**Wafer transfer robot for 200 mm wafers**

**Who needs it and why**
- A wafer fab that runs and repairs its own process tools needs a small single-arm robot to move wafers between cassettes and stations at room pressure.
- 200 robots a year.

**What it must do**
- Carry 0.3 kg: one 200 mm wafer with its blade.
- Turn through 300° at 180°/s, and lift 15 mm at 30 mm/s.
- Put the wafer's centre 330 mm from the turning axis, moving it straight out without turning it, in 1.5 s from drawn in.
- Return the wafer to within ±0.2 mm.
- Make one transfer a minute, round the clock.

**Space and mass**
- Base within 260 x 210 mm; 300 mm high when lowered.
- Drawn in with a wafer, it turns inside a 230 mm radius.
- One person lifts it: 9 kg at most.

**What it connects to**
- A flat deck, with M5 bolts; it must be levelled there.
- Our blades: tang 42 mm wide and 2 mm thick, four M3 screws on a 26 mm square, a vacuum port with a 3 x 1 O-ring. The wafer's centre lies 140 mm ahead of the port.
- A separate controller: 24 V DC, 96 W, one 25-pole D-sub plug for everything electrical.
- Two 4 mm tubes: vacuum down to 80 kPa below the room, and exhaust.

**Environment and safety**
- Clean room, ISO 14644-1 class 5 at the wafer.
- The blade must not hold static charge.
- It works inside a guarded enclosure.
- If power fails, the wafer must not sink, and a fitter must be able to lower it by hand.

**Upkeep**
- Our fitters do all repairs with hand tools.
- Wearing parts are catalogue items.
- Drives can be adjusted without taking the arm apart.

The designer's answer:

**What the wafer asks of the arm**

The worst case is the arm stretched out. The payload weighs 2.9 N and hangs 365 mm from the axis in the layout below, which gives 1.1 N m. With the arm's own weight, by estimate, the column carries 3.4 N m of tilt. The forces are small, so stiffness, play and dust decide more than strength.

**A straight path without a rail**

A straight slide would have to move the wafer's centre from 130 mm to 330 mm. That leaves a slot at least 200 mm long open beneath the wafer. Two equal links with round joints can be closed, so I choose them.

Belts couple the joints. A 52-tooth pulley stands still at the shoulder and a 26-tooth one sits on the upper link, so the elbow turns twice as far as the shoulder, the other way. A second pair, 26 to 52, keeps the blade's heading. One motor then drives the whole reach. A motor at the elbow would add mass and moving leads out on the arm.

At 70° from folded, 100 mm links reach 2 x 100 x sin 70° + 140 = 328 mm, which is too short. Links of 120 mm reach 365 mm.

With the wrist right over the axis, the wafer's edge would swing at 240 mm. Home is therefore 25° behind that. The wafer's edge then lies at 139 mm, and the elbow end sets the swing of the rigid parts at 120 + 36 = 156 mm.

**Fitting three drives under 300 mm**

The machine is 268 mm high when lowered. The turn motor is 34 mm long; under the drum it would bring the height to 302 mm. It stands beside the drum on a wing of the base.

Inside the drum, the lift raises a carriage with two motors and the 53 mm column. Lifting the whole drum would move more mass and open a much larger gap. Here the gap round the column is 0.75 mm. The reach motor rides on the carriage, so turning the drum doesn't disturb the reach.

**Motors that 25 poles can feed**

A servomotor with an incremental encoder on paired lines needs three phase leads and six signal wires. Three of them make 27, more than the plug has. Three two-phase steppers need twelve leads, and three home sensors need one signal each. That leaves poles to double the lift motor's leads and to put grounds between the signals.

*Turn.* Belts of 24:80 and 20:96 teeth give 16:1. The 0.37 N m motor runs at half current, so 0.185 x 16 = 3.0 N m, or about 2.5 after losses; I rate it at 1.5. Stretched out, the turning inertia is about 0.1 kg m² by estimate. Reaching 180°/s in 0.25 s takes 0.1 x 12.6 = 1.3 N m.

*Reach.* Belts of 16:80 and 16:56 give 17.5:1, rated at 1.0 N m. About 0.07 kg m² brought to 120°/s in 0.2 s needs 0.7 N m.

*Lift.* About 3.7 kg weighs 36 N, against 100 N rated from a Tr8 x 2 screw.

The half current protects the small belts, which may pull 26 N. At 0.185 N m the turn motor's pulley, 7.6 mm in pitch radius, pulls 24 N; full current would double that. If the blade jams while the arm is folded, 2.5 N m on a 24.8 mm pulley radius pulls 101 N in the arm belts, which may take 180 N.

**Holding the arm level**

Two 8 mm rods guide the carriage, each with two ball bushes 36 mm apart. The lift screw pushes 56 mm off the column's axis, which adds at most 36 x 0.056 = 2.0 N m to the tilt. Together they give 5.4 / 0.036 = 150 N, or 75 N a bush when both rods share it; a bush is rated at 274 N. The shoulder's bearings stand 88.5 mm apart and see 38 N from the tilt. The drum turns on a matched pair of 40 x 52 angular contact bearings with spacers ground to one length.

At shoulder, elbow and wrist, a wave washer preloads two flanged ball bearings with 25 to 35 N. This takes out play without lapping anything to suit.

**Vacuum and leads through moving joints**

At one transfer a minute, leads that twist through 300° would do so several hundred thousand times a year. A slip ring inside the spindle carries both inner motors, their sensors and the earth. The lift's 20 mm is taken by wide loops, bent to 7.5 cable diameters and held at both ends.

For vacuum, a fixed standpipe ends in a brass piston whose O-ring turns and slides inside the shoulder shaft. That one seal serves turn, lift and reach. A rotary elbow serves the elbow joint, and a loop of tube in the open air serves the wrist.

Exhaust draws air inward at drum, column and elbow, so these need no rubbing seal against dust. Each of the drum's two seams is a 0.3 mm cut with a bar behind it; there too the exhaust must hold back dust. It reaches the upper link and wrist only weakly, through the elbow's shielded bearings. Static charge leaves through bare seats and the bearings' conductive grease, then by the slip ring and the bare bridge to the plug's shell.

**Making 200 a year**

Casting tools would not pay at this number. Base, links and carriage are milled from 6061-T6 aluminium; drum, column and elbow hub are turned from it. A wire then cuts the drum into two halves. Covers are laser-cut sheet. Shafts are stainless 303; those of shoulder and wrist have ground seats. The hollow elbow post carries vacuum, bearings on 10 mm and a clamped pulley on 8 mm, so it is nickel-plated 42CrMo4.

Six pulleys are made rather than bought. Their round grooves are drilled 1.8 mm in an oversize blank, after which rim and groove mouths are milled. This needs no form hob. They are hard anodised against wear. Motors, belts, the other pulleys, bearings, rods, bushes, sensors and fittings are catalogue parts.

**Assembly and repair**

The turning part is built upside down, from the upper link through the lower link, column, lid and carriage to the turntable and spindle. Its frame of rods and posts stays open until the leads are clipped and the lift has run. Then the skirt slides over it, the drum's halves close round it from both sides, and it is lowered into the base. Turn wheel, bridge, board, base cover and joint caps follow, and the wrist block with its tube loop comes last.

The base cover carries nothing, and behind it lie the turn belts, board and turn sensor. It is on the underside, so the robot has to come off its deck first. Each arm belt is tensioned by an eccentric behind its link's cover; the lift must be up to reach the lower one. With the lower belt slackened and the vacuum tube pulled off, four screws under the shoulder's cap free the arm. With the drum's halves off, the lid then lifts off the inner drives.

A drum in one piece would shut in the reach drive until arm and lid were off, so the drum is two half shells. Each comes off sideways by four screws, with the arm in place. The turn motor stands 12 mm higher than their lower edge, so the drum is first turned until the half faces away from it.

**Check against the brief**

*Size and mass.* The base is 234 x 189 mm over the label's screws: met. Height is 268 mm lowered: met. Mass is about 8 kg by estimate: met if the scales agree. Rigid parts and wafer swing at 156 mm: met. The tube loop at the wrist reaches about 190 mm at home by estimate; it flexes, so its swing is to be tested.

*Motion.* Turn 330°, lift 20 mm, reach 365 mm: met. Payload: met by calculation. The speeds rest on holding torque, which fades as a stepper speeds up, and the lift motor turns at 900 rpm: to be tested. By calculation the reach takes 95/120 + 0.2 = 1.0 s. The belt ratios give a straight path; its accuracy is to be tested.

*Repeatability: to be tested.* One full motor step moves the wafer's centre by up to 0.7 mm in turn and 0.4 mm in reach, so ±0.2 mm depends on microstepping and low friction. There are no encoders, and a lost step goes unseen until the next homing. This is the main price of the single plug, and it stays open: the friction has to be worked out, and the controller must home often enough to catch a lost step.

*Duty: to be tested.* The piston's O-ring, the slip ring, the lead loops and the wrist's tube loop are the parts to watch. Their rated lives must be set against 525,600 transfers a year, and the heat of two motors in the closed drum calculated.

*Connections.* Three M5 bolt holes, each with a levelling thread beside it, the blade's screws and port, the plug, 24 V and both 4 mm tubes: met. The blade's seat is 42 mm wide, like the tang, so its clearance must still be set from the tang's tolerance. The 96 W limit isn't shown to hold: the motor rail's 4 A make 24 x 4 = 96 W and the sensors add 1.9 W, so the real draw with all motors on has to be worked out. Tightness at 80 kPa is to be tested.

*Clean room class and static: to be tested.* Static has only grease as its path through the arm's bearings. The exhaust's flow through the elbow must be calculated first; if it is too weak, the elbow hub needs small vents past its bearings, as its wall of at most 4.5 mm has no room for one like the column's.

*Power failure.* The screw's lead angle is 5°, so friction above 0.09 holds the arm; even without friction the load turns the motor with only 0.012 N m. Holding is to be tested; should the arm sink, the screw needs a finer lead. A slot in the lift motor's shaft, under a cap in the lid, lets a fitter wind the arm down: met. Turn and reach have no brake and can be pushed round.

*Upkeep.* The turn and arm belts are adjusted behind covers, with the arm in one piece: met, though for the turn belts the robot must be unbolted from its deck and levelled again. The reach drive's two belts lie open once the drum's halves are off, with the arm in place. With the lift up, the motor's clamping screws look down at 108 mm over the deck, and a hex key with an 18 mm leg passes at 108 - 18 = 90 mm, above the skirt's edge at 76 mm. With the lift down, the countershaft housing's screws look up at 107 mm, and a 23 mm leg passes at 107 + 23 = 130 mm, below the lid at 149 mm. Whether a key has room to turn on every one of them is to be tested. Belts, bearings, O-rings and slip ring are catalogue items: met for these, but the six toothed wheels and the piston, which wear slowly, are made to drawing. Hand tools do all screwed work; the countershafts' bearings, the ball bushes and the piston are bonded and need heat to come out: missed there. So I have them stocked ready bonded in their bracket, housings and bridge, which fitters can unscrew and exchange whole, at a higher price per spare. Will the buyer accept these units and the six toothed wheels as spares made to drawing? Release waits for the answer, since a no would reopen the design of column and elbow hub. The links pass each other with as little as 1 mm between them, so a bent cover or loose screw will rub; what sag and tolerances leave of that gap is still to be calculated. They also shear past each other, which makes the guarded enclosure necessary.

*Volume.* 200 a year is about four a week, with no casting tools to pay off. Each robot has 308 tooth grooves to drill, though, and the machine hours aren't worked out yet: not shown.

design.py (build123d, millimetres) builds the pieces and their assembly, and ends with product, the parts list, where each made piece names the folder of its shop programs. Part 1 of 4:

FILE: design.py
"""Single-arm wafer transfer robot: turn, lift and reach, with elbow and wrist coupled by belts."""

import math

from build123d import *


# ---------------------------------------------------------------- pose
LINK = 120
HEADING = 251.4  # the way the blade slot faces
FOLD = -31  # shoulder angle from the folded arm, forward positive
DRUM_ANGLE = 79
LOWER_ANGLE, UPPER_ANGLE = HEADING - 270 - FOLD, HEADING - 90 + FOLD
TURN_RANGE = (-146, 184)  # 330 degrees, centred on the front
FOLD_LIMIT = 70
REACH_RANGE = (FOLD - FOLD_LIMIT, FOLD + FOLD_LIMIT)
STROKE, OVERTRAVEL = 20, 1  # lift
WAFER_X, PAYLOAD = 140, 0.3  # from the wrist's axis to the middle of a 200 mm wafer; kg with the blade
STOP_MARGIN = 3  # degrees from the end of a range to its hard stop

# ---------------------------------------------------------------- shop standards
EDGE = 0.4  # lead-in on turned edges
BREAK = 0.5  # chamfer on milled edges
CENTRE_HOLE = 2.5
FIT = 0.04  # clearance of a spigot, off the shaft
BOND = 0.05  # room for retaining compound
FLOAT = 0.2  # play of what is lined up at assembly
SHEET = 1.52
DOWEL_D, DOWEL_L, DOWEL_IN = 3, 8, 4  # each joint that sets an angle has one dowel
DOWEL_TIGHT, DOWEL_FREE = DOWEL_D - 0.02, DOWEL_D + 0.02
PITCH = {2: 0.4, 2.5: 0.45, 3: 0.5, 4: 0.7, 5: 0.8}
CLEAR = {2: 2.4, 2.5: 2.9, 3: 3.4, 4: 4.5, 5: 5.5}
COUNTERBORE = {3: (6, 3.2), 4: (8, 4.2)}  # diameter, depth
RUN_OUT = 3  # pitches of drilled hole under a blind thread
COVER_SEAT = 3.5  # covers lie so deep that their screw heads stay inside


def polar(r, angle, about=(0, 0)):
    return about[0] + r * math.cos(math.radians(angle)), about[1] + r * math.sin(math.radians(angle))


def direction(a, b):
    """The direction from a to b."""
    return math.degrees(math.atan2(b[1] - a[1], b[0] - a[0]))


def bolt_circle(d, count, start=0, about=(0, 0)):
    return [polar(d / 2, start + 360 * k / count, about) for k in range(count)]


def grid(dx, dy, about=(0, 0)):
    return [(about[0] + i * dx / 2, about[1] + j * dy / 2) for i, j in ((1, 1), (-1, 1), (-1, -1), (1, -1))]


def height(steps, count=None):
    """Length of the first count steps of a turned piece."""
    return sum(step[-1] for step in steps[:count])


# ---------------------------------------------------------------- belts
# 2GT and 3GT, by pitch: pitch line over the pulley, belt's back, and half a belt tooth as (half width, depth);
# the round groove's diameter, its centre under the tips, and the radii of its mouth and of the tips
TOOTH = {2: dict(line=0.254, back=0.38, tooth=((0.72, 0), (0.58, 0.2), (0.45, 0.52), (0.2, 0.71)), groove=1.2, sunk=0.17, mouth=1, tip=0.15),
         3: dict(line=0.381, back=0.88, tooth=((1.05, 0), (0.89, 0.25), (0.77, 0.65), (0.5, 0.98), (0.17, 1.12)), groove=1.8, sunk=0.25, mouth=3.175 / 2, tip=0.25)}
BLANK = 2.4  # with no form hob, the 3GT grooves are drilled in a blank so much over the tips, then rim and mouths are milled
FINE, COARSE = 2, 3
TURN_MOTOR_TEETH, TURN_TEETH, REACH_TEETH, COUNTER_TEETH = 24, 20, 16, 80  # reach has as many teeth on its motor's pulley as on its pinion
TURN_WHEEL_TEETH, REACH_WHEEL_TEETH, WHEEL_TEETH, ELBOW_TEETH = 96, 56, 52, 26
TURN_BELT_1, TURN_BELT_2, REACH_BELT_1, REACH_BELT_2, ARM_BELT = 220, 339, 250, 225, 363  # pitch lengths
BELT_W, WIDE_BELT_W = 6, 9  # the narrow belts are 2GT and may pull 26 N; the wide ones are 3GT and may pull 180 N
IDLER_D, IDLER_FLANGE, IDLER_W, IDLER_BORE, IDLER_RING, IDLER_X = 26, 29, 12, 12, 14.9, 45


def pitch_radius(teeth, pitch=FINE):
    return teeth * pitch / (2 * math.pi)


def tip_diameter(teeth, pitch=FINE):
    return 2 * (pitch_radius(teeth, pitch) - TOOTH[pitch]["line"])


def blank_diameter(teeth):
    return round(tip_diameter(teeth, COARSE) + BLANK, 1)


def tooth_form(teeth, pitch=COARSE):
    """How far a groove's centre and its mouth's centre lie from the axis, and the angle from the groove to where a tip's round ends."""
    form, tip = TOOTH[pitch], tip_diameter(teeth, pitch) / 2
    groove, inner = tip - form["sunk"], tip - form["tip"]
    mouth = groove + math.sqrt(form["mouth"] ** 2 - (form["groove"] / 2) ** 2)
    return groove, mouth, math.degrees(math.acos((inner ** 2 + mouth ** 2 - (form["mouth"] + form["tip"]) ** 2) / (2 * inner * mouth)))


def belt_legs(wheels):
    """Wraps and runs of a belt, anticlockwise round wheels (x, y, pitch radius); an idler on its back has a negative radius."""
    runs = []
    for (x0, y0, r0), (x1, y1, r1) in zip(wheels, wheels[1:] + wheels[:1]):
        span = math.hypot(x1 - x0, y1 - y0)
        lean = math.asin((r0 - r1) / span)
        runs.append((math.atan2(y1 - y0, x1 - x0) + lean, span * math.cos(lean)))
    legs = []
    for k, (x, y, r) in enumerate(wheels):
        come, (leave, run) = runs[k - 1][0], runs[k]
        legs.append((x, y, r, come, abs(r) * (math.copysign(1, r) * (leave - come) % math.tau), run))
    return legs


def fit_belt(length, wheels_at, tight, slack):
    """The setting, between tight and slack, at which a belt of that length just fits its wheels."""
    for _ in range(40):
        middle = (tight + slack) / 2
        if sum(wrap + run for *_, wrap, run in belt_legs(wheels_at(middle))) > length:
            tight = middle
        else:
            slack = middle
    return round(middle, 2)


def centres(length, small, large, pitch=FINE):
    return fit_belt(length, lambda c: [(0, 0, pitch_radius(small, pitch)), (c, 0, pitch_radius(large, pitch))], 150, 40)


def arm_wheels(idler_y):
    return [(LINK, 0, pitch_radius(WHEEL_TEETH, COARSE)), (0, 0, pitch_radius(ELBOW_TEETH, COARSE)), (IDLER_X, idler_y, -IDLER_D / 2 - TOOTH[COARSE]["back"])]


TURN_SPAN_1, TURN_SPAN_2 = centres(TURN_BELT_1, TURN_MOTOR_TEETH, COUNTER_TEETH), centres(TURN_BELT_2, TURN_TEETH, TURN_WHEEL_TEETH, COARSE)
REACH_SPAN_1, REACH_SPAN_2 = centres(REACH_BELT_1, REACH_TEETH, COUNTER_TEETH), centres(REACH_BELT_2, REACH_TEETH, REACH_WHEEL_TEETH, COARSE)
IDLER_Y = fit_belt(ARM_BELT, arm_wheels, -8, -27)
NECK = 1.1  # beside a pulley, for the drill to run out; the shoulder behind it is the belt's flange
DISC_T, SMALL_FLANGE, LARGE_FLANGE, DISC_PLAY = 0.76, 28, 53, 0.2  # the other flanges of the arm's pulleys are clamped discs

# ---------------------------------------------------------------- bought units
# Bearings: bore, outside, width, inner ring's outside, flange diameter
B6808, F6802, F6801, F6800, F688 = (40, 52, 7, 44.2, 0), (15, 24, 5, 17.9, 26), (12, 21, 5, 14.9, 23), (10, 19, 5, 12.9, 21), (8, 16, 5, 10.6, 18)
BEARING_FLANGE, RACEWAY = 1, (0.5, 2)
N23_SIDE, N23_PITCH, N23_PILOT, N23_SHAFT, N23_SHAFT_L, N23_FLANGE = 56.4, 47.14, 38.1, 6.35, 21, 5  # NEMA 23 face
N23_D, N23_CAP, N23_L = 56, 13, 34
BOOT_ANGLE, BOOT_SIZE, BOOT_Z, SLEEVE_D = -84, (8, 14, 16), 16, 9
N17_SIDE, N17_PITCH, N17_PILOT, N17_SHAFT, N17_SHAFT_L, N17_L = 42.3, 31, 22, 5, 24, 34  # NEMA 17 face
N17_FRONT, N17_REAR, N17_THREAD = 8, 9, 4.5
FLAT = 0.5  # depth of a set screw's flat
LEAD_D, LEAD, LEAD_L, LEAD_STUB = 8, 2, 35, 3
NUT_FLANGE, NUT_T, NUT_BARREL, NUT_L, NUT_CIRCLE = 22, 3.5, 10.2, 10, 16
BUSH_D, BUSH_L = 15, 24
SENSOR_L, SENSOR_W, SENSOR_H, SENSOR_EAR, SENSOR_PITCH, SENSOR_SLOT = 24.5, 6.4, 10.8, 3.2, 19, 3.1
BUFFER_BORE, BUFFER_D, TURN_BUFFER_D, TURN_BUFFER_T = 7.8, 20, 11, 3
STOP_D, STOP_H, STOP_THREAD, STOP_GROOVE_W = 7, 4, 4.5, 7.8
KEY_LARGE, KEY_SMALL = (3, 10, 1.8), (2, 6, 1.2)  # DIN 6885 A: width, length, depth in the shaft
LARGE_NUT, SMALL_NUT = (12, 1, 18, 6), (8, 0.75, 13, 4)  # ISO 4035: thread, pitch, across flats, height
# Wave washers: bore, outside, sheet, fitted height; free they are 1.58, 1.38 and 1.23 high
LARGE_WAVE, WRIST_WAVE, SMALL_WAVE = (15.2, 22, 0.25, 0.9), (12.2, 18, 0.2, 0.8), (10.2, 16, 0.2, 0.8)
SET_SCREW_L, SEMS_WASHER = 4, (8, 0.8)
TUBE_D, PORT_THREAD, PORT_DEPTH, SPOT_FACE = 4, 3.5, 5, (10, 0.5)
TURN_CABLE, MOTOR_CABLE, SENSOR_CABLE = 3.2, 2.4, 2  # the earth wire is as thick as a sensor's cable
CLIP_W, CLIP_WALL, CLIP_ARM, CLIP_EYE = 6, 0.8, 4.5, 5.2
LUG_EYE, LUG_T, LUG_BARREL, LUG_L = 8, 0.5, 3, 9.5
CAP_RING, PISTON_RING = (27, 1.5), (3.5, 1.5)  # O-rings: bore, cord
BANJO_AXIS, BANJO_REACH, BARB_AXIS, BARB_REACH, NIPPLE_L, ROTARY_AXIS = 6.5, 21, 4.5, 12, 9, 6.5
SLIP_BORE, SLIP_D, SLIP_L, SLIP_ROTOR, SLIP_STUB = 7, 24.8, 33, 13, 5

# ---------------------------------------------------------------- base
BASE_H, BASE_LEFT, BASE_RIGHT, BASE_HALF = 51, -104.5, 90.5, 93
WING_LEFT, WING_FRONT, CORNER_CUT, WING_CUT = -143, -16.5, 5, 3
FOOT_T, RECESS_X, RECESS_Y, RECESS_R = 10, 69, 80.5, 7  # the rear foot repeats the front one
NOTCH_X, NOTCH_Y, NOTCH_W = -130.5, -2.5, 15
FOOT_Y, FOOT_X, FOOT_PITCH = 86.7, 76, 8
FOOT_BOLTS = [(FOOT_X, -FOOT_Y), (FOOT_X, FOOT_Y), (NOTCH_X, NOTCH_Y)]
FOOT_LEVELLERS = [(x + math.copysign(FOOT_PITCH, x), y) for x, y in FOOT_BOLTS]
BASE_WALL, BASE_RIM, BASE_CORNER = 6, 3, 6.6
CEILING_Z, BOSS_Z, BELT_RECESS_Z, TOP_HOLES, TOP_THREAD = 44, 34.5, 46, 7.5, 8.6
BASE_COVER_SCREWS = [(-75, -86), (58, -86), (83.5, 0), (58, 86), (-75, 86), (-136, 55)]
MOTOR_ANGLE = 153  # the motor stands so far out that, slid right in, its flange stays 1.7 clear of the skirt
TURN_COUNTER, TURN_MOTOR = polar(TURN_SPAN_2, MOTOR_ANGLE), polar(TURN_SPAN_2 + TURN_SPAN_1, MOTOR_ANGLE)
TURN_MOTOR_SCREWS = grid(N23_PITCH, N23_PITCH, TURN_MOTOR)
TENSION, BRACKET_PLAY = 1, 0.7  # play each way for tensioning: a motor slides further than its bracket, the turn motor on its M3 screws
MOTOR_HOLE, BELT_RECESS_R = N23_PILOT + 2 * TENSION, (28.3, 11)
BRACKET_PITCH, BRACKET_R, BRACKET_END, BRACKET_T = 70, 13, 7, 11
BRACKET_BORE = F688[1] + 0.03  # room for retaining compound
PILLARS, PILLAR_D, PILLAR_THREAD = bolt_circle(BRACKET_PITCH, 2, MOTOR_ANGLE + 90, TURN_COUNTER), 13, 8.5
BASE_LIP_D, HOUSING_D, HOUSING_SEAT_Z = 49.5, 60, 48
HOUSING_SCREWS = bolt_circle(68, 6, 30)
TURN_STOP_R, TURN_STOP_ANGLE, TURN_GROOVE_DEPTH = 80, 135, 3.5
TURN_MARGIN = STOP_MARGIN + math.degrees((STOP_D + TURN_BUFFER_D) / 2 / TURN_STOP_R)
TURN_GROOVE = (DRUM_ANGLE + TURN_STOP_ANGLE + TURN_RANGE[0] - TURN_MARGIN, TURN_RANGE[1] - TURN_RANGE[0] + 2 * TURN_MARGIN)
TURN_BUFFERS = [polar(TURN_STOP_R, TURN_GROOVE[0]), polar(TURN_STOP_R, sum(TURN_GROOVE))]  # urethane discs in the groove's ends
LEAD_PLUG, LEAD_PLUG_SIZE, LEAD_PLUG_H = (-102, 12), (9, 12), 11
LABEL_X, LABEL_Z, LABEL_SIZE, LABEL_R, LABEL_T = 10, 26, (95, 32), 4, 0.91
LABEL_SCREWS = [(-44, 0), (44, 0), (0, -13), (0, 13)]
LABEL_THREAD, PANEL_THREAD = 4.5, 7.2
PANEL_Y, PANEL_Z, PANEL_SIZE = -55.5, 26.5, (73, 45)
PANEL_SCREWS = grid(65, 36)
WINDOW_SIZE, WINDOW_R, WINDOW_UP, WINDOW_DEPTH = (55, 32), 3.5, 1, BASE_WALL + 2
DSUB_UP, DSUB_PITCH, DSUB_CUT, DSUB_FLANGE = 11, 47.04, (41.5, 11.2), 0.8  # D-sub shell size B (IEC 60807), 25 poles
JACK_POSTS = [(-DSUB_PITCH / 2, DSUB_UP), (DSUB_PITCH / 2, DSUB_UP)]
UNIONS, UNION_D, UNION_OUT, UNION_IN, UNION_COLLAR = [(-16.5, -4.5), (12.5, -4.5)], 10, 10.5, 14, 3
UNION_STEM, BLIND_THREAD = (7, 4), 6.5

# Junction board
BOARD_Y, BOARD_SIZE, BOARD_T, BOARD_HOLE, RIB_W = -70.5, (100, 29), 1.6, 3.2, 9
BOARD_SCREWS = grid(91, 20)
BOARD_BOSSES = [(x, BOARD_Y + y) for x, y in BOARD_SCREWS]
SOCKET_Y, SOCKET_H, SOCKET_PITCH = -9, 9.8, 2.5
MOTOR_SOCKETS, SENSOR_SOCKETS = (-33, -18.5, -4), (12, 24, 36)  # turn, reach, lift; reach, lift, turn
HEADER_AT, HEADER_SIZE = (-18, 6), (40.7, 8.9, 13)

# The bridge under the turn wheel holds the slip ring's inner part, its leads and the vacuum standpipe
BRIDGE_Z, BRIDGE_T, BRIDGE_R, BRIDGE_END, BRIDGE_RECESS = 4, 5.5, 15, 7.5, (9.5, 3)
BRIDGE_TOP, BRIDGE_PILLARS, BRIDGE_WINDOW, BRIDGE_WINDOW_D = BRIDGE_Z + BRIDGE_T, [(46, -46), (-46, -46)], (0, -4.5), 19
TORQUE_PIN, TORQUE_PIN_L, GROOVE_SPARE = (0, 9), 16, 0.4
INNER_LEADS = [polar(5, 242 + 30 * k) for k in range(5)]  # reach and lift motor, reach and lift sensor, earth
LEAD_ENDS = [(x, BOARD_Y - SOCKET_Y) for x in MOTOR_SOCKETS[1:] + SENSOR_SOCKETS[:2]] + BRIDGE_PILLARS[:1]
LEAD_SIZES = [MOTOR_CABLE] * 2 + [SENSOR_CABLE] * 3
PIPE_D, PIPE_WALL, PIPE_BEND, PIPE_LEG, PIPE_ANGLE, PIPE_Z, PIPE_GROOVE = 3, 0.4, 9, 50, 208, 6, 3.2
# The standpipe's piston turns and slides in the shoulder shaft: it is the vacuum joint of turn, lift and reach
CYLINDER_D, PISTON_Z = 6, 90
PISTON = [(CYLINDER_D - 0.2, 4.5), (3.55, 2), (CYLINDER_D - 0.2, 1.5)], [(PIPE_D + 2 * BOND, 3.5), (2, 4.5)]
PIPE_H = PISTON_Z + height(PISTON[1], 1) - PIPE_Z

# Home flags and sensors
FLAG_T, FLAG_W, FLAG_PAD, FLAG_ARM, FLAG_PITCH, HOME_TAB, LIFT_TAB = 1.21, 8, (6.4, 14.4), 19, 8, 7.5, 24
TURN_FLAG_R, TURN_FLAG_ANGLE = 32.2, -TURN_RANGE[0] - DRUM_ANGLE
TURN_SENSOR = (TURN_FLAG_R + FLAG_ARM, 0)
TURN_SENSOR_SCREWS = bolt_circle(SENSOR_PITCH, 2, 0, TURN_SENSOR)
# The reach flag's edge is home, where wrist and wafer lie inside the elbow's swing; the sector darkens its sensor for as long as the arm is behind that
HOME_FOLD, SECTOR_ANGLE, SECTOR_R, SECTOR_WALL, SECTOR_T, SECTOR_H = -25, 52, 28.5, 1.5, 2, 8.8
REACH_SENSOR_ANGLE, SENSOR_RECESS = 150, 2.5
REACH_FLAG_ANGLE = DRUM_ANGLE + REACH_SENSOR_ANGLE - (LOWER_ANGLE + FOLD - HOME_FOLD) - SECTOR_ANGLE / 2
REACH_SENSOR = polar(SECTOR_R, REACH_SENSOR_ANGLE)
REACH_SENSOR_SCREWS = bolt_circle(SENSOR_PITCH, 2, REACH_SENSOR_ANGLE, REACH_SENSOR)
SECTOR_SCREW_R, SECTOR_SCREW_ANGLES = 18.5, (-12, 12)
LIFT_FLAG = (64, -10.5)
LIFT_SENSOR = polar(FLAG_ARM, 90, LIFT_FLAG)
LIFT_SENSOR_SCREWS = bolt_circle(SENSOR_PITCH, 2, 90, LIFT_SENSOR)
TURN_FLAG_SCREWS = bolt_circle(FLAG_PITCH, 2, TURN_FLAG_ANGLE + 90, polar(TURN_FLAG_R, TURN_FLAG_ANGLE))
SECTOR_HOLES, REACH_FLAG_SCREWS = ([polar(SECTOR_SCREW_R, start + a) for a in SECTOR_SCREW_ANGLES] for start in (0, REACH_FLAG_ANGLE))
LIFT_FLAG_SCREWS = bolt_circle(FLAG_PITCH, 2, 0, LIFT_FLAG)
FLAG_THREAD = 5

# ---------------------------------------------------------------- turn axis
# A turned piece is two lists of steps from the bottom up, outside and bore: (diameter, length), or (from, to, length) for a cone.
HOUSING_Z, MAIN_GAP, CABLE_BORE = 23, 9, 25
NIP = 1  # the housing stands so far off the ceiling, and the wheel off the spindle's end: their screws clamp the rings, though a matched pair may be 0.5 short
HOUSING = [(56, 2), (HOUSING_D, 14 - NIP), (76, 5), (HOUSING_D - FIT, 4)], [(49, 2), (B6808[1], 23 - NIP)]
MAIN_BEARINGS_Z = (HOUSING_SEAT_Z - 2 * B6808[2] - MAIN_GAP, HOUSING_SEAT_Z - B6808[2])
# Both spacers are ground to one length, so the matched pair has its maker's preload; the inner one's collar centres it until the spindle comes
INNER_SPACER = [(43.6, 2), (47.8, MAIN_GAP - 4), (43.6, 2)], [(40.1, MAIN_GAP)]
OUTER_SPACER = [(51.9, MAIN_GAP)], [(48.4, MAIN_GAP)]
SPINDLE_Z, SPINDLE_HEAD = 22, 48
SPINDLE = [(B6808[0], 26), (43.6, 1), (SPINDLE_HEAD - FIT, 5)], [(CABLE_BORE, 32)]
SPINDLE_TOP, SPINDLE_CIRCLE, SPINDLE_THREAD = SPINDLE_Z + height(SPINDLE[0]), 33, 9.5
SPINDLE_SCREWS, (TABLE_DOWEL, WHEEL_DOWEL) = bolt_circle(SPINDLE_CIRCLE, 4, 80), (polar(SPINDLE_CIRCLE / 2, a) for a in (35, 305))  # screws at both ends
SLIP_SCREW_ANGLE, SLIP_SCREW_Z, SLIP_SCREW_RELIEF = 215, 29.5, 5  # the set screw that holds the slip ring
TURN_WHEEL_Z, TURN_FACE, TURN_BELT_2_Z = 11, 10.5, 16
TURN_WHEEL = [(blank_diameter(TURN_WHEEL_TEETH), TURN_FACE), (43.6, 3.5)], [(CABLE_BORE, SPINDLE_Z - TURN_WHEEL_Z - NIP), (B6808[0] + FIT, MAIN_BEARINGS_Z[0] - SPINDLE_Z + NIP)]
PULLEY_FLANGE, PULLEY_BOSS, PULLEY_FACE, PINION_FACE, PULLEY_HUB, PINION_HUB = 1, 0.5, 7, 10, 7, 5
COUNTER_HEAD, COUNTER_GAP = (10.5, 1.5), BRACKET_T - 2 * (F688[2] - BEARING_FLANGE)
TURN_COUNTER_Z, TURN_BELT_1_Z = 8, 40.5
TURN_COUNTERSHAFT, TURN_FLATS = ([COUNTER_HEAD, (F688[0], 36)], []), [(4, 12), (28.5, 36.5)]

# ---------------------------------------------------------------- drum
DRUM_D, TABLE_Z, SEAM_Z, LID_TOP, LID_LIP = 180, 52, 73, 155, 2
DRUM_BORE, FLOOR_T, LID_T, SPIGOT_H = 174, 7, 6, 3
FLOOR_Z, LID_Z = TABLE_Z + FLOOR_T, LID_TOP - LID_T
COLLAR_D, COLLAR_H, COLUMN_D, COLUMN_GAP = 73, 2, 53, 1.5
# Turntable, rods, posts and lid are an open frame; when all inside is fitted the skirt slides over it, and the drum's two halves close round it
SKIRT_BORE, SKIRT_LIP, LIP_T, LEADS_BORE = 169, 144, COUNTERBORE[3][1], 20
TURNTABLE = [(SKIRT_LIP, LIP_T), (SKIRT_BORE - 0.1, FLOOR_T - LIP_T)], [(SPINDLE_HEAD, 2), (LEADS_BORE, FLOOR_T - 4), (LEADS_BORE, LEADS_BORE + 4, 2)]
SKIRT = [(DRUM_D, SEAM_Z - TABLE_Z), (DRUM_BORE - 0.1, SPIGOT_H)], [(SKIRT_LIP + 2 * FLOAT, LIP_T), (SKIRT_BORE, SEAM_Z + SPIGOT_H - TABLE_Z - LIP_T)]
DRUM_H = LID_TOP - LID_LIP - SEAM_Z - FLOAT  # the halves slide in sideways under the lid's lip
DRUM = [(DRUM_D, DRUM_H)], [(DRUM_BORE, DRUM_H)]
LID = [(DRUM_BORE - 0.1, LID_T - LID_LIP), (DRUM_D, LID_LIP), (COLLAR_D, COLLAR_H)], [(COLUMN_D + COLUMN_GAP, LID_T + COLLAR_H)]
INNER_CIRCLE, OUTER_CIRCLE = 86, 157.5
RODS = bolt_circle(INNER_CIRCLE, 2, 0)
STAYS = bolt_circle(INNER_CIRCLE, 2, 90)
OUTER_POSTS = bolt_circle(OUTER_CIRCLE, 4, 0)
POSTS = STAYS + OUTER_POSTS
# The drum is cut in two by wire; behind each seam a bar hangs from the lid, and both halves are screwed to it
SEAM_ANGLES, WIRE_CUT, SEAM_BAR_R, SEAM_BAR_W, SEAM_THREAD = (20, 200), 0.3, 74.5, 20, 6
SEAM_BARS, SEAM_BAR_Z = bolt_circle(OUTER_CIRCLE, 2, SEAM_ANGLES[0]), SEAM_Z + SPIGOT_H + FLOAT
SEAM_BAR_L, SHELL_SPOT, SHELL_ANGLE, SHELL_LEVELS = LID_Z - SEAM_BAR_Z, (7, 0.5), 3.5, (20, 60)
SHELL_HOLES = [(angle, z) for angle in (SHELL_ANGLE, 180 - SHELL_ANGLE) for z in SHELL_LEVELS]
SKIRT_SCREWS, HEAD_HOLE, TURN_STOP = bolt_circle(OUTER_CIRCLE, 4, 65), 6.5, polar(TURN_STOP_R, TURN_STOP_ANGLE)
ROD_D, ROD_SEAT, ROD_LID_SEAT, ROD_LEAD_IN, POST_THREAD = 8, 2, 1.5, 0.3, 9.5
ROD_SEATS = (ROD_D, ROD_D + FLOAT)  # the first rod is located; the second is set parallel by the carriage, then clamped
ROD_L = LID_Z + ROD_LID_SEAT - FLOOR_Z + ROD_SEAT
FRAME_POST = [(9.525, LID_Z - FLOOR_Z)], []  # 3/8 in bar
SERVICE_ANGLE, SERVICE_R, SERVICE_W, SERVICE_T, SERVICE_HEEL = 45, 64, 42, 2, 34
SERVICE_HOLE, SERVICE_PLUG, SERVICE_POCKET = 30, (29.8, 5), (12, 3.5)  # diameter, length; the pocket clears the lead screw's stub
RING_GROOVE, RING_Z = (27.35, 2), -2.5  # the O-ring is squeezed 12 % and fills two thirds of its groove
NAIL_RECESS = (4, 10, 1)  # under the cap's outer end

# ---------------------------------------------------------------- carriage
CARRIAGE_Z, CARRIAGE_T, MOTOR_PAD = 90, 8, 3
CARRIAGE_TOP = CARRIAGE_Z + CARRIAGE_T
CARRIAGE_OUTLINE = [(62, 55), (55, 62), (12, 62), (-27, 42), (-56, 20), (-62, 8), (-62, -55), (-55, -64), (4, -71), (26, -71), (72, -25), (72, 8), (62, 18)]
LIFT_R, COUNTER_ANGLE = 56, -50
LIFT_MOTOR, REACH_COUNTER = polar(LIFT_R, SERVICE_ANGLE), polar(REACH_SPAN_2, COUNTER_ANGLE)
REACH_MOTOR = polar(REACH_SPAN_1, 180, REACH_COUNTER)
LIFT_MOTOR_SCREWS, REACH_MOTOR_SCREWS = grid(N17_PITCH, N17_PITCH, LIFT_MOTOR), grid(N17_PITCH, N17_PITCH, REACH_MOTOR)
# The reach countershaft's bearings stand 29 apart, the lower one right on the pulley; their inner rings are bonded to the shaft under a 25 N weight, which preloads them
COUNTER_PITCH, COUNTER_D, COUNTER_L, COUNTER_BELOW, COUNTER_T, COUNTER_R, COUNTER_END = 34, 20, 32, 7.5, 5, 12, 5.5
COUNTER_HOUSING = [(COUNTER_D, COUNTER_BELOW), (46.5, COUNTER_T), (COUNTER_D, COUNTER_L - COUNTER_BELOW - COUNTER_T)], [(BRACKET_BORE, COUNTER_L)]
COUNTER_Z, COUNTER_SCREWS = CARRIAGE_TOP - COUNTER_BELOW, bolt_circle(COUNTER_PITCH, 2, COUNTER_ANGLE + 90, REACH_COUNTER)
# Two ball bushes on each rod, 36 apart, take the arm's tilting moment as a couple
GUIDE_D, GUIDE_L, GUIDE_BELOW, GUIDE_FLANGE, GUIDE_T, GUIDE_CIRCLE = 20, 60, 34, 32, 4, 26
BUSH_HOUSING = ([(GUIDE_D - FIT, GUIDE_BELOW), (GUIDE_FLANGE, GUIDE_T), (GUIDE_D, GUIDE_L - GUIDE_BELOW - GUIDE_T)],
                [(BUSH_D + BOND, BUSH_L), (BUSH_D - 2, GUIDE_L - 2 * BUSH_L), (BUSH_D + BOND, BUSH_L)])
GUIDE_HOLES, BUSH_SCREWS = bolt_circle(GUIDE_CIRCLE, 4, 45), [p for rod in RODS for p in bolt_circle(GUIDE_CIRCLE, 4, 45, rod)]
STAY_HOLE, COUNTER_HOLE = 12, 22
GUIDE_Z = CARRIAGE_TOP - GUIDE_BELOW
LOWER_BUFFER, UPPER_BUFFER = GUIDE_Z - OVERTRAVEL - FLOOR_Z, LID_Z - GUIDE_Z - GUIDE_L - STROKE - OVERTRAVEL
NUT_Z, NUT_POST_D, NUT_POST_SEAT, LEAD_POCKET = 81.5, 24, 1, (9, 3)  # the blind pocket under the lead screw keeps its grease and wear in
NUT_POST = [(NUT_POST_D - FIT, NUT_Z - FLOOR_Z + NUT_POST_SEAT)], [(NUT_BARREL + 2 * FLOAT, NUT_Z - FLOOR_Z + NUT_POST_SEAT)]
NUT_HOLES, NUT_SCREWS = bolt_circle(NUT_CIRCLE, 4), bolt_circle(NUT_CIRCLE, 4, 0, LIFT_MOTOR)  # two for the nut, and between them two for the post
REACH_BELT_1_Z, REACH_BELT_2_Z = 84.5, 73.5
REACH_COUNTERSHAFT, REACH_FLATS = ([COUNTER_HEAD, (F688[0] - 0.03, 61)], []), [(36.5, 44.5), (55.5, 62.5)]
# Each lead to the carriage has a radial lane of its own, with a clip on the floor, a loop, and a clip or lug on the carriage
LIFT_LANE, EARTH_LANE, SENSOR_LANE, REACH_LANE, FLOOR_LANE = 107, 120, 133, 146, 28
CLIP_R, FLOOR_CLIP_R, LUG_R, LOOP_R, LOOP_BEND = 45, 33, 38, 81, 7.5  # the bend's radius is in diameters
FLOOR_CLIPS = [(CLIP_R, lane) for lane in (LIFT_LANE, REACH_LANE, SENSOR_LANE, EARTH_LANE)] + [(FLOOR_CLIP_R, FLOOR_LANE)]
FLOOR_CLIP_SCREWS = [polar(CLIP_ARM, lane + 90, polar(r, lane)) for r, lane in FLOOR_CLIPS]
CARRIAGE_CLIP_SCREWS, EARTH_SCREW = FLOOR_CLIP_SCREWS[:3], polar(LUG_R, EARTH_LANE)

# ---------------------------------------------------------------- shoulder
# Shoulder, elbow and wrist: the nut clamps the pulley on a step of the shaft, and a wave washer between pulley and pressure ring preloads the bearings
LARGE_RING, SMALL_RING = ([(17.8, 0.8), (LARGE_WAVE[1], 1.2)], [(15.1, 2)]), ([(12.8, 0.5), (SMALL_WAVE[1], 0.7)], [(10.1, 1.2)])
WRIST_RING, RING_EDGE = ([(14.8, 0.5), (WRIST_WAVE[1], 0.7)], [(12.1, 1.2)]), 0.1
LARGE_PRELOAD, WRIST_PRELOAD, SMALL_PRELOAD = (height(ring[0]) + wave[3] for ring, wave in ((LARGE_RING, LARGE_WAVE), (WRIST_RING, WRIST_WAVE), (SMALL_RING, SMALL_WAVE)))
# Each shaft is ground j5 for TIGHT_SEAT beside its shoulder; the rest is f6, SLIDE under size, so that the washer can move its ring
TIGHT_SEAT, SLIDE, UNDERCUT = 5.5, 0.02, (1.5, 0.2, 15)  # the undercut for the wheel: width, depth, angle of its ramp
COLUMN_Z, COLUMN_SPIGOT, ARM_FACE = 95, 32, 10.2
COLUMN = [(COLUMN_SPIGOT - FIT, CARRIAGE_TOP - COLUMN_Z), (COLUMN_D, 77.2), (46.2, NECK), (blank_diameter(WHEEL_TEETH), ARM_FACE)], [(F6802[1], 91.5)]
COLUMN_TOP = COLUMN_Z + height(COLUMN[0])
COLUMN_CIRCLE, COLUMN_THREAD = 43, 10
COLUMN_SCREWS, COLUMN_DOWEL = bolt_circle(COLUMN_CIRCLE, 4), polar(COLUMN_CIRCLE / 2, 225)
VENT, VENT_D = polar(19, 315), 4.6  # the exhaust draws on the links through it
REACH_STOP_R, REACH_GROOVE_DEPTH = 17.2, 3
REACH_GROOVE = (LOWER_ANGLE + 180 - DRUM_ANGLE + REACH_RANGE[0] - STOP_MARGIN, 2 * (FOLD_LIMIT + STOP_MARGIN))
SHAFT_Z, SHAFT_PILOT, SHAFT_KEY_Z, SHAFT_THREAD, REACH_FACE, REACH_HUB = 68, 16, 15, 7.5, 10.5, 22
SHAFT_SEAT = height(COLUMN[0]) + 2 * BEARING_FLANGE + LARGE_PRELOAD
SHAFT_STUB = COLUMN_TOP + BEARING_FLANGE - SHAFT_SEAT - SHAFT_Z
SHAFT_PLUG, PLUG_SEAT = ([(12 - BOND, 6)], []), (12, 7.5)
SHOULDER_SHAFT = ([(LARGE_NUT[0], SHAFT_STUB), (F6802[0], SHAFT_SEAT), (17.8, 0.5), (45, 4.5), (SHAFT_PILOT - FIT, 2.5)],
                  [(CYLINDER_D, 40), (CYLINDER_D - 0.2, 15), (7.5, 64.5), PLUG_SEAT])
DECK_Z, PLUG_SEAT_Z = SHAFT_Z + height(SHOULDER_SHAFT[0], 4), SHAFT_Z + height(SHOULDER_SHAFT[1], 3)
FLANGE_SCREWS, DOWEL_AT = bolt_circle(30, 4, 45), (0, 15)
REACH_WHEEL = [(blank_diameter(REACH_WHEEL_TEETH), REACH_FACE), (REACH_HUB, SHAFT_STUB - REACH_FACE)], [(29, 6.5), (LARGE_NUT[0], SHAFT_STUB - 6.5)]

# ---------------------------------------------------------------- links; each has its origin at the elbow, and x toward its other joint
LINK_W, LOWER_Z, LOWER_H, UPPER_Z, UPPER_H = 72, 161, 45, 209.5, 38
CAP_D, CAP_T, CAP_ROUND, CAP_SUNK, CAP_SCREWS = 60, 6.5, 2, 4, bolt_circle(49, 4, 45)
PLUG_X, PLUG_Z, PLUG_HEAD, PLUG_HOLE = 51, 28.5, 10, 8
PORT_X, PORT_Z, PORT_DROOP = 118, 29.5, 45
CAP_SPIGOT, CAP_SPIGOT_H, CAP_THREAD, CAP_EDGE, ELBOW_WELL = 42, 1, 8, 0.3, 14.5
CAP_PLUG, CAP_RECESS = CAP_SPIGOT - 0.1, CAP_D + 0.4
CAP_POCKET = (20, 3)  # over the shoulder's barb elbow
LINK_WALL, LINK_RIM, LINK_CORNER, LOWER_ROOF, UPPER_ROOF = 3, 1.5, 5, 5, 4
CORRIDOR_R, CAVITY_X, CHANNEL_W, CHANNEL_X, DECK_T = (17, 24), 28, 11, 14, 3  # the corridor flares as the belt does
COVER_SCREW_R, UPPER_COVER_X = 31.3, 15  # the upper cover stops short of the elbow, so that it comes off with the arm stretched
WALL_SCREWS = [(92, COVER_SCREW_R), (92, -COVER_SCREW_R), (LINK + COVER_SCREW_R, 0)]
UPPER_COVER_SCREWS = [(24.5, COVER_SCREW_R), (24.5, -COVER_SCREW_R)] + WALL_SCREWS
LOWER_COVER_SCREWS = [(-COVER_SCREW_R, 0)] + UPPER_COVER_SCREWS
COVER_BOSS, COVER_THREAD, IDLER_BOSS, IDLER_THREAD = 7, 6, 20, 8.5
ELBOW_FLANGE, ELBOW_R, ELBOW_ANGLES, ELBOW_THREAD, HUB_D, HUB_HOLE = 56, 23, (70, 140, 220, 290), 7.5, 28, 29.5
ELBOW_SCREWS, HUB_DOWEL = [polar(ELBOW_R, a) for a in ELBOW_ANGLES], (-ELBOW_R, 0)
PHASING, KEY_HOLE = 7, 4  # the post turns half a tooth each way in its slots, to square the fitted blade; a key reaches its screws through the cover
LOWER_BELT_Z, UPPER_BELT_Z = 181.3, 224.3
# From where a belt of nominal length fits, the eccentric takes up 1.9 of length, or gives 0.9
ECCENTRICITY, ECCENTRIC_ANGLE, ECCENTRIC_FLATS, ECCENTRIC_HOLE = 2.3, 15, 14, 3.2
ECCENTRIC = [(16, 4), (IDLER_BORE - 0.02, IDLER_W - 0.2)], []
IDLER_SCREW = polar(ECCENTRICITY, ECCENTRIC_ANGLE, (IDLER_X, IDLER_Y))
UPPER_BOSS_Z = UPPER_BELT_Z + IDLER_W / 2 - UPPER_Z  # the bosses of idler and wrist end at one level
CORRIDOR_TOP, WRIST_BOSS_D, PORT_PAD, WRIST_RECESS = 24.5, 29, (14, 8), (25, 1.5)

# ---------------------------------------------------------------- elbow and wrist
POST_Z, ARM_STUB, NUT_THREAD, ARM_EDGE, HUB_RECESS = 165, 16, 5.4, 0.3, (22, 1.5)
ELBOW_HUB = [(blank_diameter(ELBOW_TEETH), ARM_FACE), (21.4, NECK), (HUB_D, 23.9), (ELBOW_FLANGE - FIT, 5.5)], [(F6800[1], 39.2), HUB_RECESS]
POST_SEAT = 2 * BEARING_FLANGE + DISC_T + height(ELBOW_HUB[1], 1) + SMALL_PRELOAD
ELBOW_POST = [(ELBOW_FLANGE - FIT, 9), (12.8, 0.5), (F6800[0], POST_SEAT), (SMALL_NUT[0], ARM_STUB)], []
POST_BORES, BALL_D, BALL_SEAT = ((3.8, 37), (3.5, 34)), 4, (3.97, 3.5)  # the post is the vacuum's way; a ball stops its lower end
POST_FLAT, POST_PORT_Z, POST_PASSAGE = 27, 5, 3
POST_STEP_Z, POST_TOP = POST_Z + height(ELBOW_POST[0], 3), POST_Z + height(ELBOW_POST[0])
HUB_Z = POST_Z + height(ELBOW_POST[0], 2) + BEARING_FLANGE + DISC_T
HUB_TOP = HUB_Z + height(ELBOW_HUB[0])
LOWER_FLANGE_Z, LOWER_IDLER_Z, LOWER_DECK = POST_Z + height(ELBOW_POST[0], 1) - LOWER_Z, LOWER_BELT_Z + IDLER_W / 2 - LOWER_Z, DECK_Z - LOWER_Z
UPPER_FLANGE_Z = HUB_TOP - UPPER_Z
POST_PULLEY = [(blank_diameter(ELBOW_TEETH), ARM_FACE)], [(SMALL_NUT[0], ARM_FACE)]
WRIST_SHAFT_Z, WRIST_STUB, WRIST_HUB, WRIST_FLANGE, WRIST_DOWEL = 214, 13.3, 8, 30, (10, 0)
WRIST_WHEEL = [(blank_diameter(WHEEL_TEETH), ARM_FACE)], [(SMALL_NUT[0], WRIST_HUB), (26, ARM_FACE - WRIST_HUB)]  # the recess takes washer and pressure ring
WRIST_BORE_L = UPPER_H - WRIST_RECESS[1] - UPPER_BOSS_Z
# The step from 12 to 8 gives the wheel a land of 42 mm2, which its nut loads with 60 MPa
WRIST_SHAFT = [(SMALL_NUT[0], WRIST_STUB), (F6801[0], WRIST_BORE_L + 2 * BEARING_FLANGE + WRIST_PRELOAD), (14.8, 1), (WRIST_FLANGE - FIT, 5)], []
WRIST_WHEEL_Z = WRIST_SHAFT_Z + WRIST_STUB - WRIST_HUB
POST_KEY_Z, WRIST_KEY_Z = UPPER_BELT_Z - POST_Z, WRIST_STUB - WRIST_HUB / 2

# ---------------------------------------------------------------- wrist block; x is the way of the blade
BLOCK_Z, BLOCK_H, BLOCK_W, BLOCK_FRONT, CLAMP_T = 248.5, 17, 56, 25, 2.5
BLADE_W, BLADE_T, CLAMP_SCREWS, COUNTERSINK, BLOCK_PORT_Z = 42, 1.6, grid(26, 26, (4.5, 0)), 6.8, 10.5
BLADE_BACK, BLOCK_RECESS, CLAMP_THREAD, PASSAGE_D, SEAT_PORT_D = -16, 4.5, 7, 3.3, 2
BLADE_RING = (5, 0.75)  # seat of the 3 x 1 O-ring that comes with a blade; the blade's 2 mm tang lifts the clamp plate off the block
BLOCK_PORT_THREAD, PASSAGE_L = PORT_THREAD + 2, BLOCK_W / 2 + 1
BLOCK_SCREWS, BLOCK_SCREW_Z = bolt_circle(19, 4, 45), 9.5

# ---------------------------------------------------------------- cable ways
OUTER_LEAD_R, LEAD_Z, SENSOR_LEAD = 7.5, CARRIAGE_Z + MOTOR_PAD + N17_L - N17_REAR / 2, Pos(4.5, SENSOR_W / 2, 4.3)
TUBE_LOOP = [((99, -62, 213), (0, -1, -0.12)), ((121, -89, 228), (1, -0.05, 0.6))]
LOWER_TUBE = [(88, 0, 198), (66, 10, 182), (48, 0, 170)]  # in the lower link it drops between the belt's runs, clear of the idler
SLEEVE_BEND = (-104, 15.5, 71)

UP = (Align.CENTER, Align.CENTER, Align.MIN)
DOWN = (Align.CENTER, Align.CENTER, Align.MAX)
BASE_FRONT = Plane((LABEL_X, -BASE_HALF, LABEL_Z), x_dir=(1, 0, 0), z_dir=(0, -1, 0))
BASE_SIDE = Plane((BASE_LEFT, PANEL_Y, PANEL_Z), x_dir=(0, -1, 0), z_dir=(-1, 0, 0))
PLUG_FACE = Plane((PLUG_X, LINK_W / 2, PLUG_Z), x_dir=(-1, 0, 0), z_dir=(0, 1, 0))
PORT_FACE = Plane((PORT_X, SPOT_FACE[1] - LINK_W / 2, PORT_Z), x_dir=(-1, 0, 0), z_dir=(0, -1, 0))
BARB_FACE = Plane((PORT_X, PORT_PAD[1] - LINK_W / 2, PORT_Z), x_dir=(-1, 0, 0), z_dir=(0, 1, 0))
POST_PORT_FACE = Plane((POST_FLAT, 0, POST_PORT_Z), x_dir=(0, 1, 0), z_dir=(1, 0, 0))
SLIP_SCREW_FACE = Plane((*polar(SPINDLE_HEAD / 2, SLIP_SCREW_ANGLE), SLIP_SCREW_Z), x_dir=(0, 0, 1), z_dir=(*polar(1, SLIP_SCREW_ANGLE), 0))
BLOCK_PORT_FACE = Plane((0, SPOT_FACE[1] - BLOCK_W / 2, BLOCK_PORT_Z), x_dir=(-1, 0, 0), z_dir=(0, -1, 0))


# ================================================================ features
def on_top(points, z):
    """Places on a face that looks up."""
    return [Pos(x, y, z) for x, y in points]


def under(points, z):
    """Places on a face that looks down."""
    return [Pos(x, y, z) * Rot(180, 0, 0) for x, y in points]


def on_face(plane, points=((0, 0),), out=0):
    return [plane.location * Pos(x, y, out) for x, y in points]


def on_side(r, points):
    """Places (angle, z) on a round side, which look outward."""
    return [Pos(*polar(r, angle), z) * Rot(0, 0, angle) * Rot(0, 90, 0) for angle, z in points]


def drilled(d, depth, wide=None):
    """A hole down from the origin; wide: (diameter, depth) of its counterbore."""
    with BuildPart(mode=Mode.PRIVATE) as hole:
        Cylinder(d / 2, depth, align=DOWN)
        if wide:
            Cylinder(wide[0] / 2, wide[1], align=DOWN)
    return hole.part


def tapped(d, depth):
    """A blind thread, with the drilled hole under it."""
    return drilled(d - PITCH[d], depth + RUN_OUT * PITCH[d], (d, depth))


def reamed(d, depth):
    """A blind reamed hole, with the drilled hole under it."""
    return drilled(round(d - 0.2, 1), depth + 1.2, (d, depth))


def sunk(d, depth):
    """A counterbored hole for a socket cap screw."""
    return drilled(CLEAR[d], depth, COUNTERBORE[d])


def seat(d, depth, edge=BREAK):
    """A bore with its lead-in."""
    with BuildPart(mode=Mode.PRIVATE) as bore:
        Cylinder(d / 2, depth, align=DOWN)
        Cone(d / 2 - edge, d / 2 + edge, 2 * edge, align=DOWN)
    return bore.part


def centre_hole():
    with BuildPart(mode=Mode.PRIVATE) as hole:
        Cone(0, CENTRE_HOLE / 2, CENTRE_HOLE / 2 / math.tan(math.radians(30)), align=DOWN)
    return hole.part


def cut(tool, places):
    with Locations(*places):
        add(tool, mode=Mode.SUBTRACT)


def profile(steps, bore=False, edge=EDGE):
    """Points (radius, z) along turned steps, with a lead-in on every square outside corner."""
    points, z = [], 0
    for step in steps:
        points += [p for p in ((step[0] / 2, z), (step[-2] / 2, z + step[-1])) if p not in points]
        z += step[-1]
    inward = 1 if bore else -1
    ends = [(points[0][0] + 3 * inward, 0), *points, (points[-1][0] + 3 * inward, z)]
    out = []
    for a, p, b in zip(ends, ends[1:], ends[2:]):
        face, side = (a, b) if a[1] == p[1] else (b, a)
        if face[1] == p[1] and side[0] == p[0] and (face[0] - p[0]) * inward > 0:
            c = min(edge, 0.4 * abs(face[0] - p[0]), 0.3 * abs(side[1] - p[1]))
            pair = [(p[0] + inward * c, p[1]), (p[0], p[1] + math.copysign(c, side[1] - p[1]))]
            out += pair if face is a else pair[::-1]
        else:
            out.append(p)
    return out


def turned(outside, bore, edge=EDGE):
    """The half section of a turned piece, to be revolved about z."""
    inside = profile(bore, True, edge) if bore else [(0, 0), (0, height(outside))]
    with BuildSketch(Plane.XZ, mode=Mode.PRIVATE) as section:
        Polygon(*profile(outside, False, edge), *inside[::-1], align=None)
    return section.sketch


def toothed(teeth, pitch=COARSE):
    """A pulley in plan, its first groove on +x: round grooves, with flared mouths and rounded tips."""
    form, tip = TOOTH[pitch], tip_diameter(teeth, pitch) / 2
    groove, mouth, angle = tooth_form(teeth, pitch)
    r, centre = form["groove"] / 2, polar(tip - form["tip"], angle)
    lip = polar(form["tip"], direction(centre, (mouth, 0)), centre)
    with BuildLine(mode=Mode.PRIVATE) as tooth:
        RadiusArc((groove, r), lip, form["mouth"])
        RadiusArc(lip, polar(tip, angle), -form["tip"])
        mirror(about=Plane.XZ)
        ThreePointArc((groove, -r), (groove - r, 0), (groove, r))
        CenterArc((0, 0), tip, angle, 360 / teeth - 2 * angle)
    with BuildSketch(mode=Mode.PRIVATE) as plan:
        with BuildLine():
            with PolarLocations(0, teeth):
                add(tooth.line)
        make_face()
    return plan.sketch


def tooth_waste(teeth):
    """What is cut from a pulley's blank."""
    with BuildSketch(mode=Mode.PRIVATE) as waste:
        Circle(blank_diameter(teeth) / 2 + 1)
        add(toothed(teeth), mode=Mode.SUBTRACT)
    return waste.sketch


def seat_ends(steps, seat):
    """Heights on a shaft's step number `seat`: its free end, where the sliding fit ends, and its shoulder."""
    low, high = height(steps, seat), height(steps, seat + 1)
    return (low, high - TIGHT_SEAT, high) if steps[seat + 1][0] > steps[seat][0] else (high, low + TIGHT_SEAT, low)


def undercut(steps, seat):
    """Points (radius, z) of the undercut, from the seat down its ramp to the shoulder."""
    (width, depth, angle), r, (free, _, shoulder) = UNDERCUT, steps[seat][0] / 2, seat_ends(steps, seat)
    way = math.copysign(1, free - shoulder)
    return [(r, shoulder + way * width), (r - depth, shoulder + way * (width - depth / math.tan(math.radians(angle)))), (r - depth, shoulder)]


def seat_waste(steps, seat):
    """The half section that is taken off that step: the sliding fit, and the undercut."""
    d, (free, tight, shoulder), groove = steps[seat][0], seat_ends(steps, seat), undercut(steps, seat)
    with BuildSketch(Plane.XZ, mode=Mode.PRIVATE) as section:
        with Locations(((d - SLIDE) / 2, min(free, tight))):
            Rectangle(1, abs(tight - free), align=(Align.MIN, Align.MIN))
        Polygon(*groove, (d / 2 + 1, shoulder), (d / 2 + 1, groove[0][1]), align=None)
    return section.sketch


def hub_keyway(bore, key):
    """DIN 6885 keyway on +x: its width, and how far its roof lies from the axis."""
    return key[0], bore / 2 + key[0] - key[2] + 0.2


def key_seat(d, z, key):
    """The closed keyway in a shaft of diameter d, on +x."""
    with BuildPart(mode=Mode.PRIVATE) as slot:
        with BuildSketch(Plane((d / 2 - key[2], 0, z), x_dir=(0, 0, 1), z_dir=(1, 0, 0))):
            SlotOverall(key[1], key[0])
        extrude(amount=key[0] + 1)
    return slot.part


def arc_groove(r, start, sweep, width=STOP_GROOVE_W):
    with BuildSketch(mode=Mode.PRIVATE) as groove:
        with BuildLine(mode=Mode.PRIVATE):
            middle = CenterArc((0, 0), r, start, sweep)
        SlotArc(middle, width)
    return groove.sketch


def hull(a, ra, b, rb):
    """Two circles and the tangents between them."""
    way = direction(a, b)
    lean = math.degrees(math.acos((ra - rb) / math.dist(a, b)))
    with BuildSketch(mode=Mode.PRIVATE) as shape:
        with BuildLine():
            ThreePointArc(polar(ra, way + lean, a), polar(ra, way + 180, a), polar(ra, way - lean, a))
            Line(polar(ra, way - lean, a), polar(rb, way - lean, b))
            ThreePointArc(polar(rb, way - lean, b), polar(rb, way, b), polar(rb, way + lean, b))
            Line(polar(rb, way + lean, b), polar(ra, way + lean, a))
        make_face()
    return shape.sketch


def rim(part, z):
    """The outer edges of the largest flat face at height z."""
    return max((f for f in part.faces().filter_by(Plane.XY) if abs(f.center().Z - z) < 1e-4), key=lambda f: f.area).outer_wire().edges()

# ================================================================ base
def base_outline(inset=0, feet=False):
    """The base in plan, drawn in by inset; feet: it keeps clear of the three foot recesses."""
    left, right, half, wing, step = BASE_LEFT + inset, BASE_RIGHT - inset, BASE_HALF - inset, WING_LEFT + inset, WING_FRONT + inset
    if feet:
        x, y, notch_x, notch_y = RECESS_X - inset, RECESS_Y - inset, NOTCH_X + NOTCH_W / 2 + inset, NOTCH_Y + NOTCH_W / 2 + inset
        return [(left, -half), (x, -half), (x, -y), (right, -y), (right, y), (x, y), (x, half), (wing, half), (wing, notch_y), (notch_x, notch_y), (notch_x, step), (left, step)]
    return [(left, -half), (right - CORNER_CUT, -half), (right, CORNER_CUT - half), (right, half - CORNER_CUT), (right - CORNER_CUT, half),
            (wing + WING_CUT, half), (wing, half - WING_CUT), (wing, step + WING_CUT), (wing + WING_CUT, step), (left, step)]


def base_cover_shape(play=0):
    with BuildSketch(mode=Mode.PRIVATE) as shape:
        Polygon(*base_outline(BASE_RIM, feet=True), align=None)
        offset(amount=-BASE_CORNER)
        offset(amount=BASE_CORNER - play)
    return shape.sketch


def base_cavity(pillars=False, bosses=False):
    with BuildSketch(mode=Mode.PRIVATE) as cavity:
        Polygon(*base_outline(BASE_WALL, feet=True), align=None)
        for x, y in BASE_COVER_SCREWS:
            outward = (90 if y > 0 else -90) if abs(y) > RECESS_Y else (0 if x > 0 else 180)
            with Locations(polar(BASE_WALL, outward, (x, y))):
                SlotCenterToCenter(2 * BASE_WALL, RIB_W, rotation=outward, mode=Mode.SUBTRACT)
        if pillars:
            with Locations(*BRIDGE_PILLARS):
                Circle(PILLAR_D / 2, mode=Mode.SUBTRACT)
        if bosses:
            with Locations(*PILLARS):
                Circle(PILLAR_D / 2, mode=Mode.SUBTRACT)
            with Locations(TURN_SENSOR):
                RectangleRounded(SENSOR_L, RIB_W, 2, mode=Mode.SUBTRACT)
            with Locations(*[(x, y - BOARD_SIZE[1] / 2) for x, y in BOARD_BOSSES[:2]]):
                SlotCenterToCenter(BOARD_SIZE[1], RIB_W, rotation=90, mode=Mode.SUBTRACT)
        offset(amount=-BASE_CORNER)
        offset(amount=BASE_CORNER)
    return cavity.sketch


def foot_recesses():
    with BuildSketch(mode=Mode.PRIVATE) as recesses:
        with Locations((RECESS_X + 20, RECESS_Y + 20), (RECESS_X + 20, -RECESS_Y - 20)):
            RectangleRounded(40, 40, RECESS_R)
        with Locations((NOTCH_X - 10, NOTCH_Y)):
            SlotCenterToCenter(20, NOTCH_W)
    return recesses.sketch


def belt_recess():
    return hull(TURN_COUNTER, BELT_RECESS_R[0], TURN_MOTOR, BELT_RECESS_R[1])


def turn_groove():
    with BuildSketch(mode=Mode.PRIVATE) as groove:
        add(arc_groove(TURN_STOP_R, *TURN_GROOVE))
        with Locations(*TURN_BUFFERS):
            Circle(TURN_BUFFER_D / 2 + BOND)
    return groove.sketch


def lead_plug_hole():
    with BuildSketch(mode=Mode.PRIVATE) as hole:
        with Locations(LEAD_PLUG):
            RectangleRounded(*LEAD_PLUG_SIZE, 2.5)
    return hole.sketch


def base_window():
    """The opening behind the connector plate."""
    with BuildSketch(BASE_SIDE, mode=Mode.PRIVATE) as window:
        with Locations((0, WINDOW_UP)):
            RectangleRounded(*WINDOW_SIZE, WINDOW_R)
    return window.sketch


def make_base():
    with BuildPart() as base:
        with BuildSketch():
            Polygon(*base_outline(), align=None)
        extrude(amount=BASE_H)
        extrude(Pos(0, 0, FOOT_T) * foot_recesses(), BASE_H, mode=Mode.SUBTRACT)
        chamfer(rim(base.part, BASE_H) + rim(base.part, 0), BREAK)
        extrude(base_cover_shape(), COVER_SEAT, mode=Mode.SUBTRACT)
        extrude(base_cavity(), BRIDGE_TOP, mode=Mode.SUBTRACT)
        extrude(base_cavity(pillars=True), BOSS_Z, mode=Mode.SUBTRACT)
        extrude(base_cavity(pillars=True, bosses=True), CEILING_Z, mode=Mode.SUBTRACT)
        extrude(Pos(0, 0, CEILING_Z) * belt_recess(), BELT_RECESS_Z - CEILING_Z, mode=Mode.SUBTRACT)
        extrude(Pos(0, 0, BASE_H) * turn_groove(), -TURN_GROOVE_DEPTH, mode=Mode.SUBTRACT)
        with BuildSketch(Plane.XY.offset(BASE_H)):  # spindle, motor pilot and lead plug
            Circle(BASE_LIP_D / 2)
            with Locations(TURN_MOTOR):
                Circle(MOTOR_HOLE / 2)
            add(lead_plug_hole())
        extrude(amount=-TOP_HOLES, mode=Mode.SUBTRACT)
        cut(seat(HOUSING_D, HOUSING_SEAT_Z - CEILING_Z), under([(0, 0)], CEILING_Z))
        cut(tapped(4, TOP_THREAD), on_top(HOUSING_SCREWS, BASE_H))
        cut(tapped(3, TOP_THREAD), on_top(TURN_MOTOR_SCREWS, BASE_H))
        cut(tapped(4, PILLAR_THREAD), under(PILLARS, BOSS_Z) + under(BRIDGE_PILLARS, BRIDGE_TOP))
        cut(tapped(3, BLIND_THREAD), under(BOARD_BOSSES + TURN_SENSOR_SCREWS, BOSS_Z) + under(BASE_COVER_SCREWS, COVER_SEAT))
        cut(drilled(CLEAR[5], FOOT_T), under(FOOT_BOLTS, 0))
        cut(drilled(5, FOOT_T), under(FOOT_LEVELLERS, 0))
        cut(drilled(2, BASE_WALL), on_face(BASE_FRONT, LABEL_SCREWS[:1] + LABEL_SCREWS[2:]))
        cut(tapped(2, LABEL_THREAD), on_face(BASE_FRONT, LABEL_SCREWS[1:2]))
        cut(tapped(3, PANEL_THREAD), on_face(BASE_SIDE, PANEL_SCREWS))
        extrude(base_window(), -WINDOW_DEPTH, mode=Mode.SUBTRACT)
    return base.part


def make_base_cover():
    with BuildPart() as cover:
        extrude(base_cover_shape(0.3), SHEET)
        cut(drilled(CLEAR[3], SHEET), on_top(BASE_COVER_SCREWS, SHEET))
    return cover.part


def make_connector_plate():
    with BuildPart() as plate:
        with BuildSketch():
            RectangleRounded(*PANEL_SIZE, 1.5)
            with Locations((0, DSUB_UP)):
                RectangleRounded(*DSUB_CUT, 2, mode=Mode.SUBTRACT)
            with Locations(*UNIONS):
                Circle(UNION_D / 2 + 0.15, mode=Mode.SUBTRACT)
            with Locations(*PANEL_SCREWS):
                Circle(CLEAR[3] / 2, mode=Mode.SUBTRACT)
            with Locations(*JACK_POSTS):
                Circle(1.6, mode=Mode.SUBTRACT)
        extrude(amount=SHEET)
    return plate.part


def make_label_plate():
    with BuildPart() as plate:
        with BuildSketch():
            RectangleRounded(*LABEL_SIZE, LABEL_R)
            with Locations(*LABEL_SCREWS):
                Circle(CLEAR[2] / 2, mode=Mode.SUBTRACT)
        extrude(amount=LABEL_T)
    return plate.part


def make_junction_board():
    with BuildPart() as board:
        with BuildSketch():
            Rectangle(*BOARD_SIZE)
            with Locations(*BOARD_SCREWS):
                Circle(BOARD_HOLE / 2, mode=Mode.SUBTRACT)
        extrude(amount=BOARD_T)
    return board.part
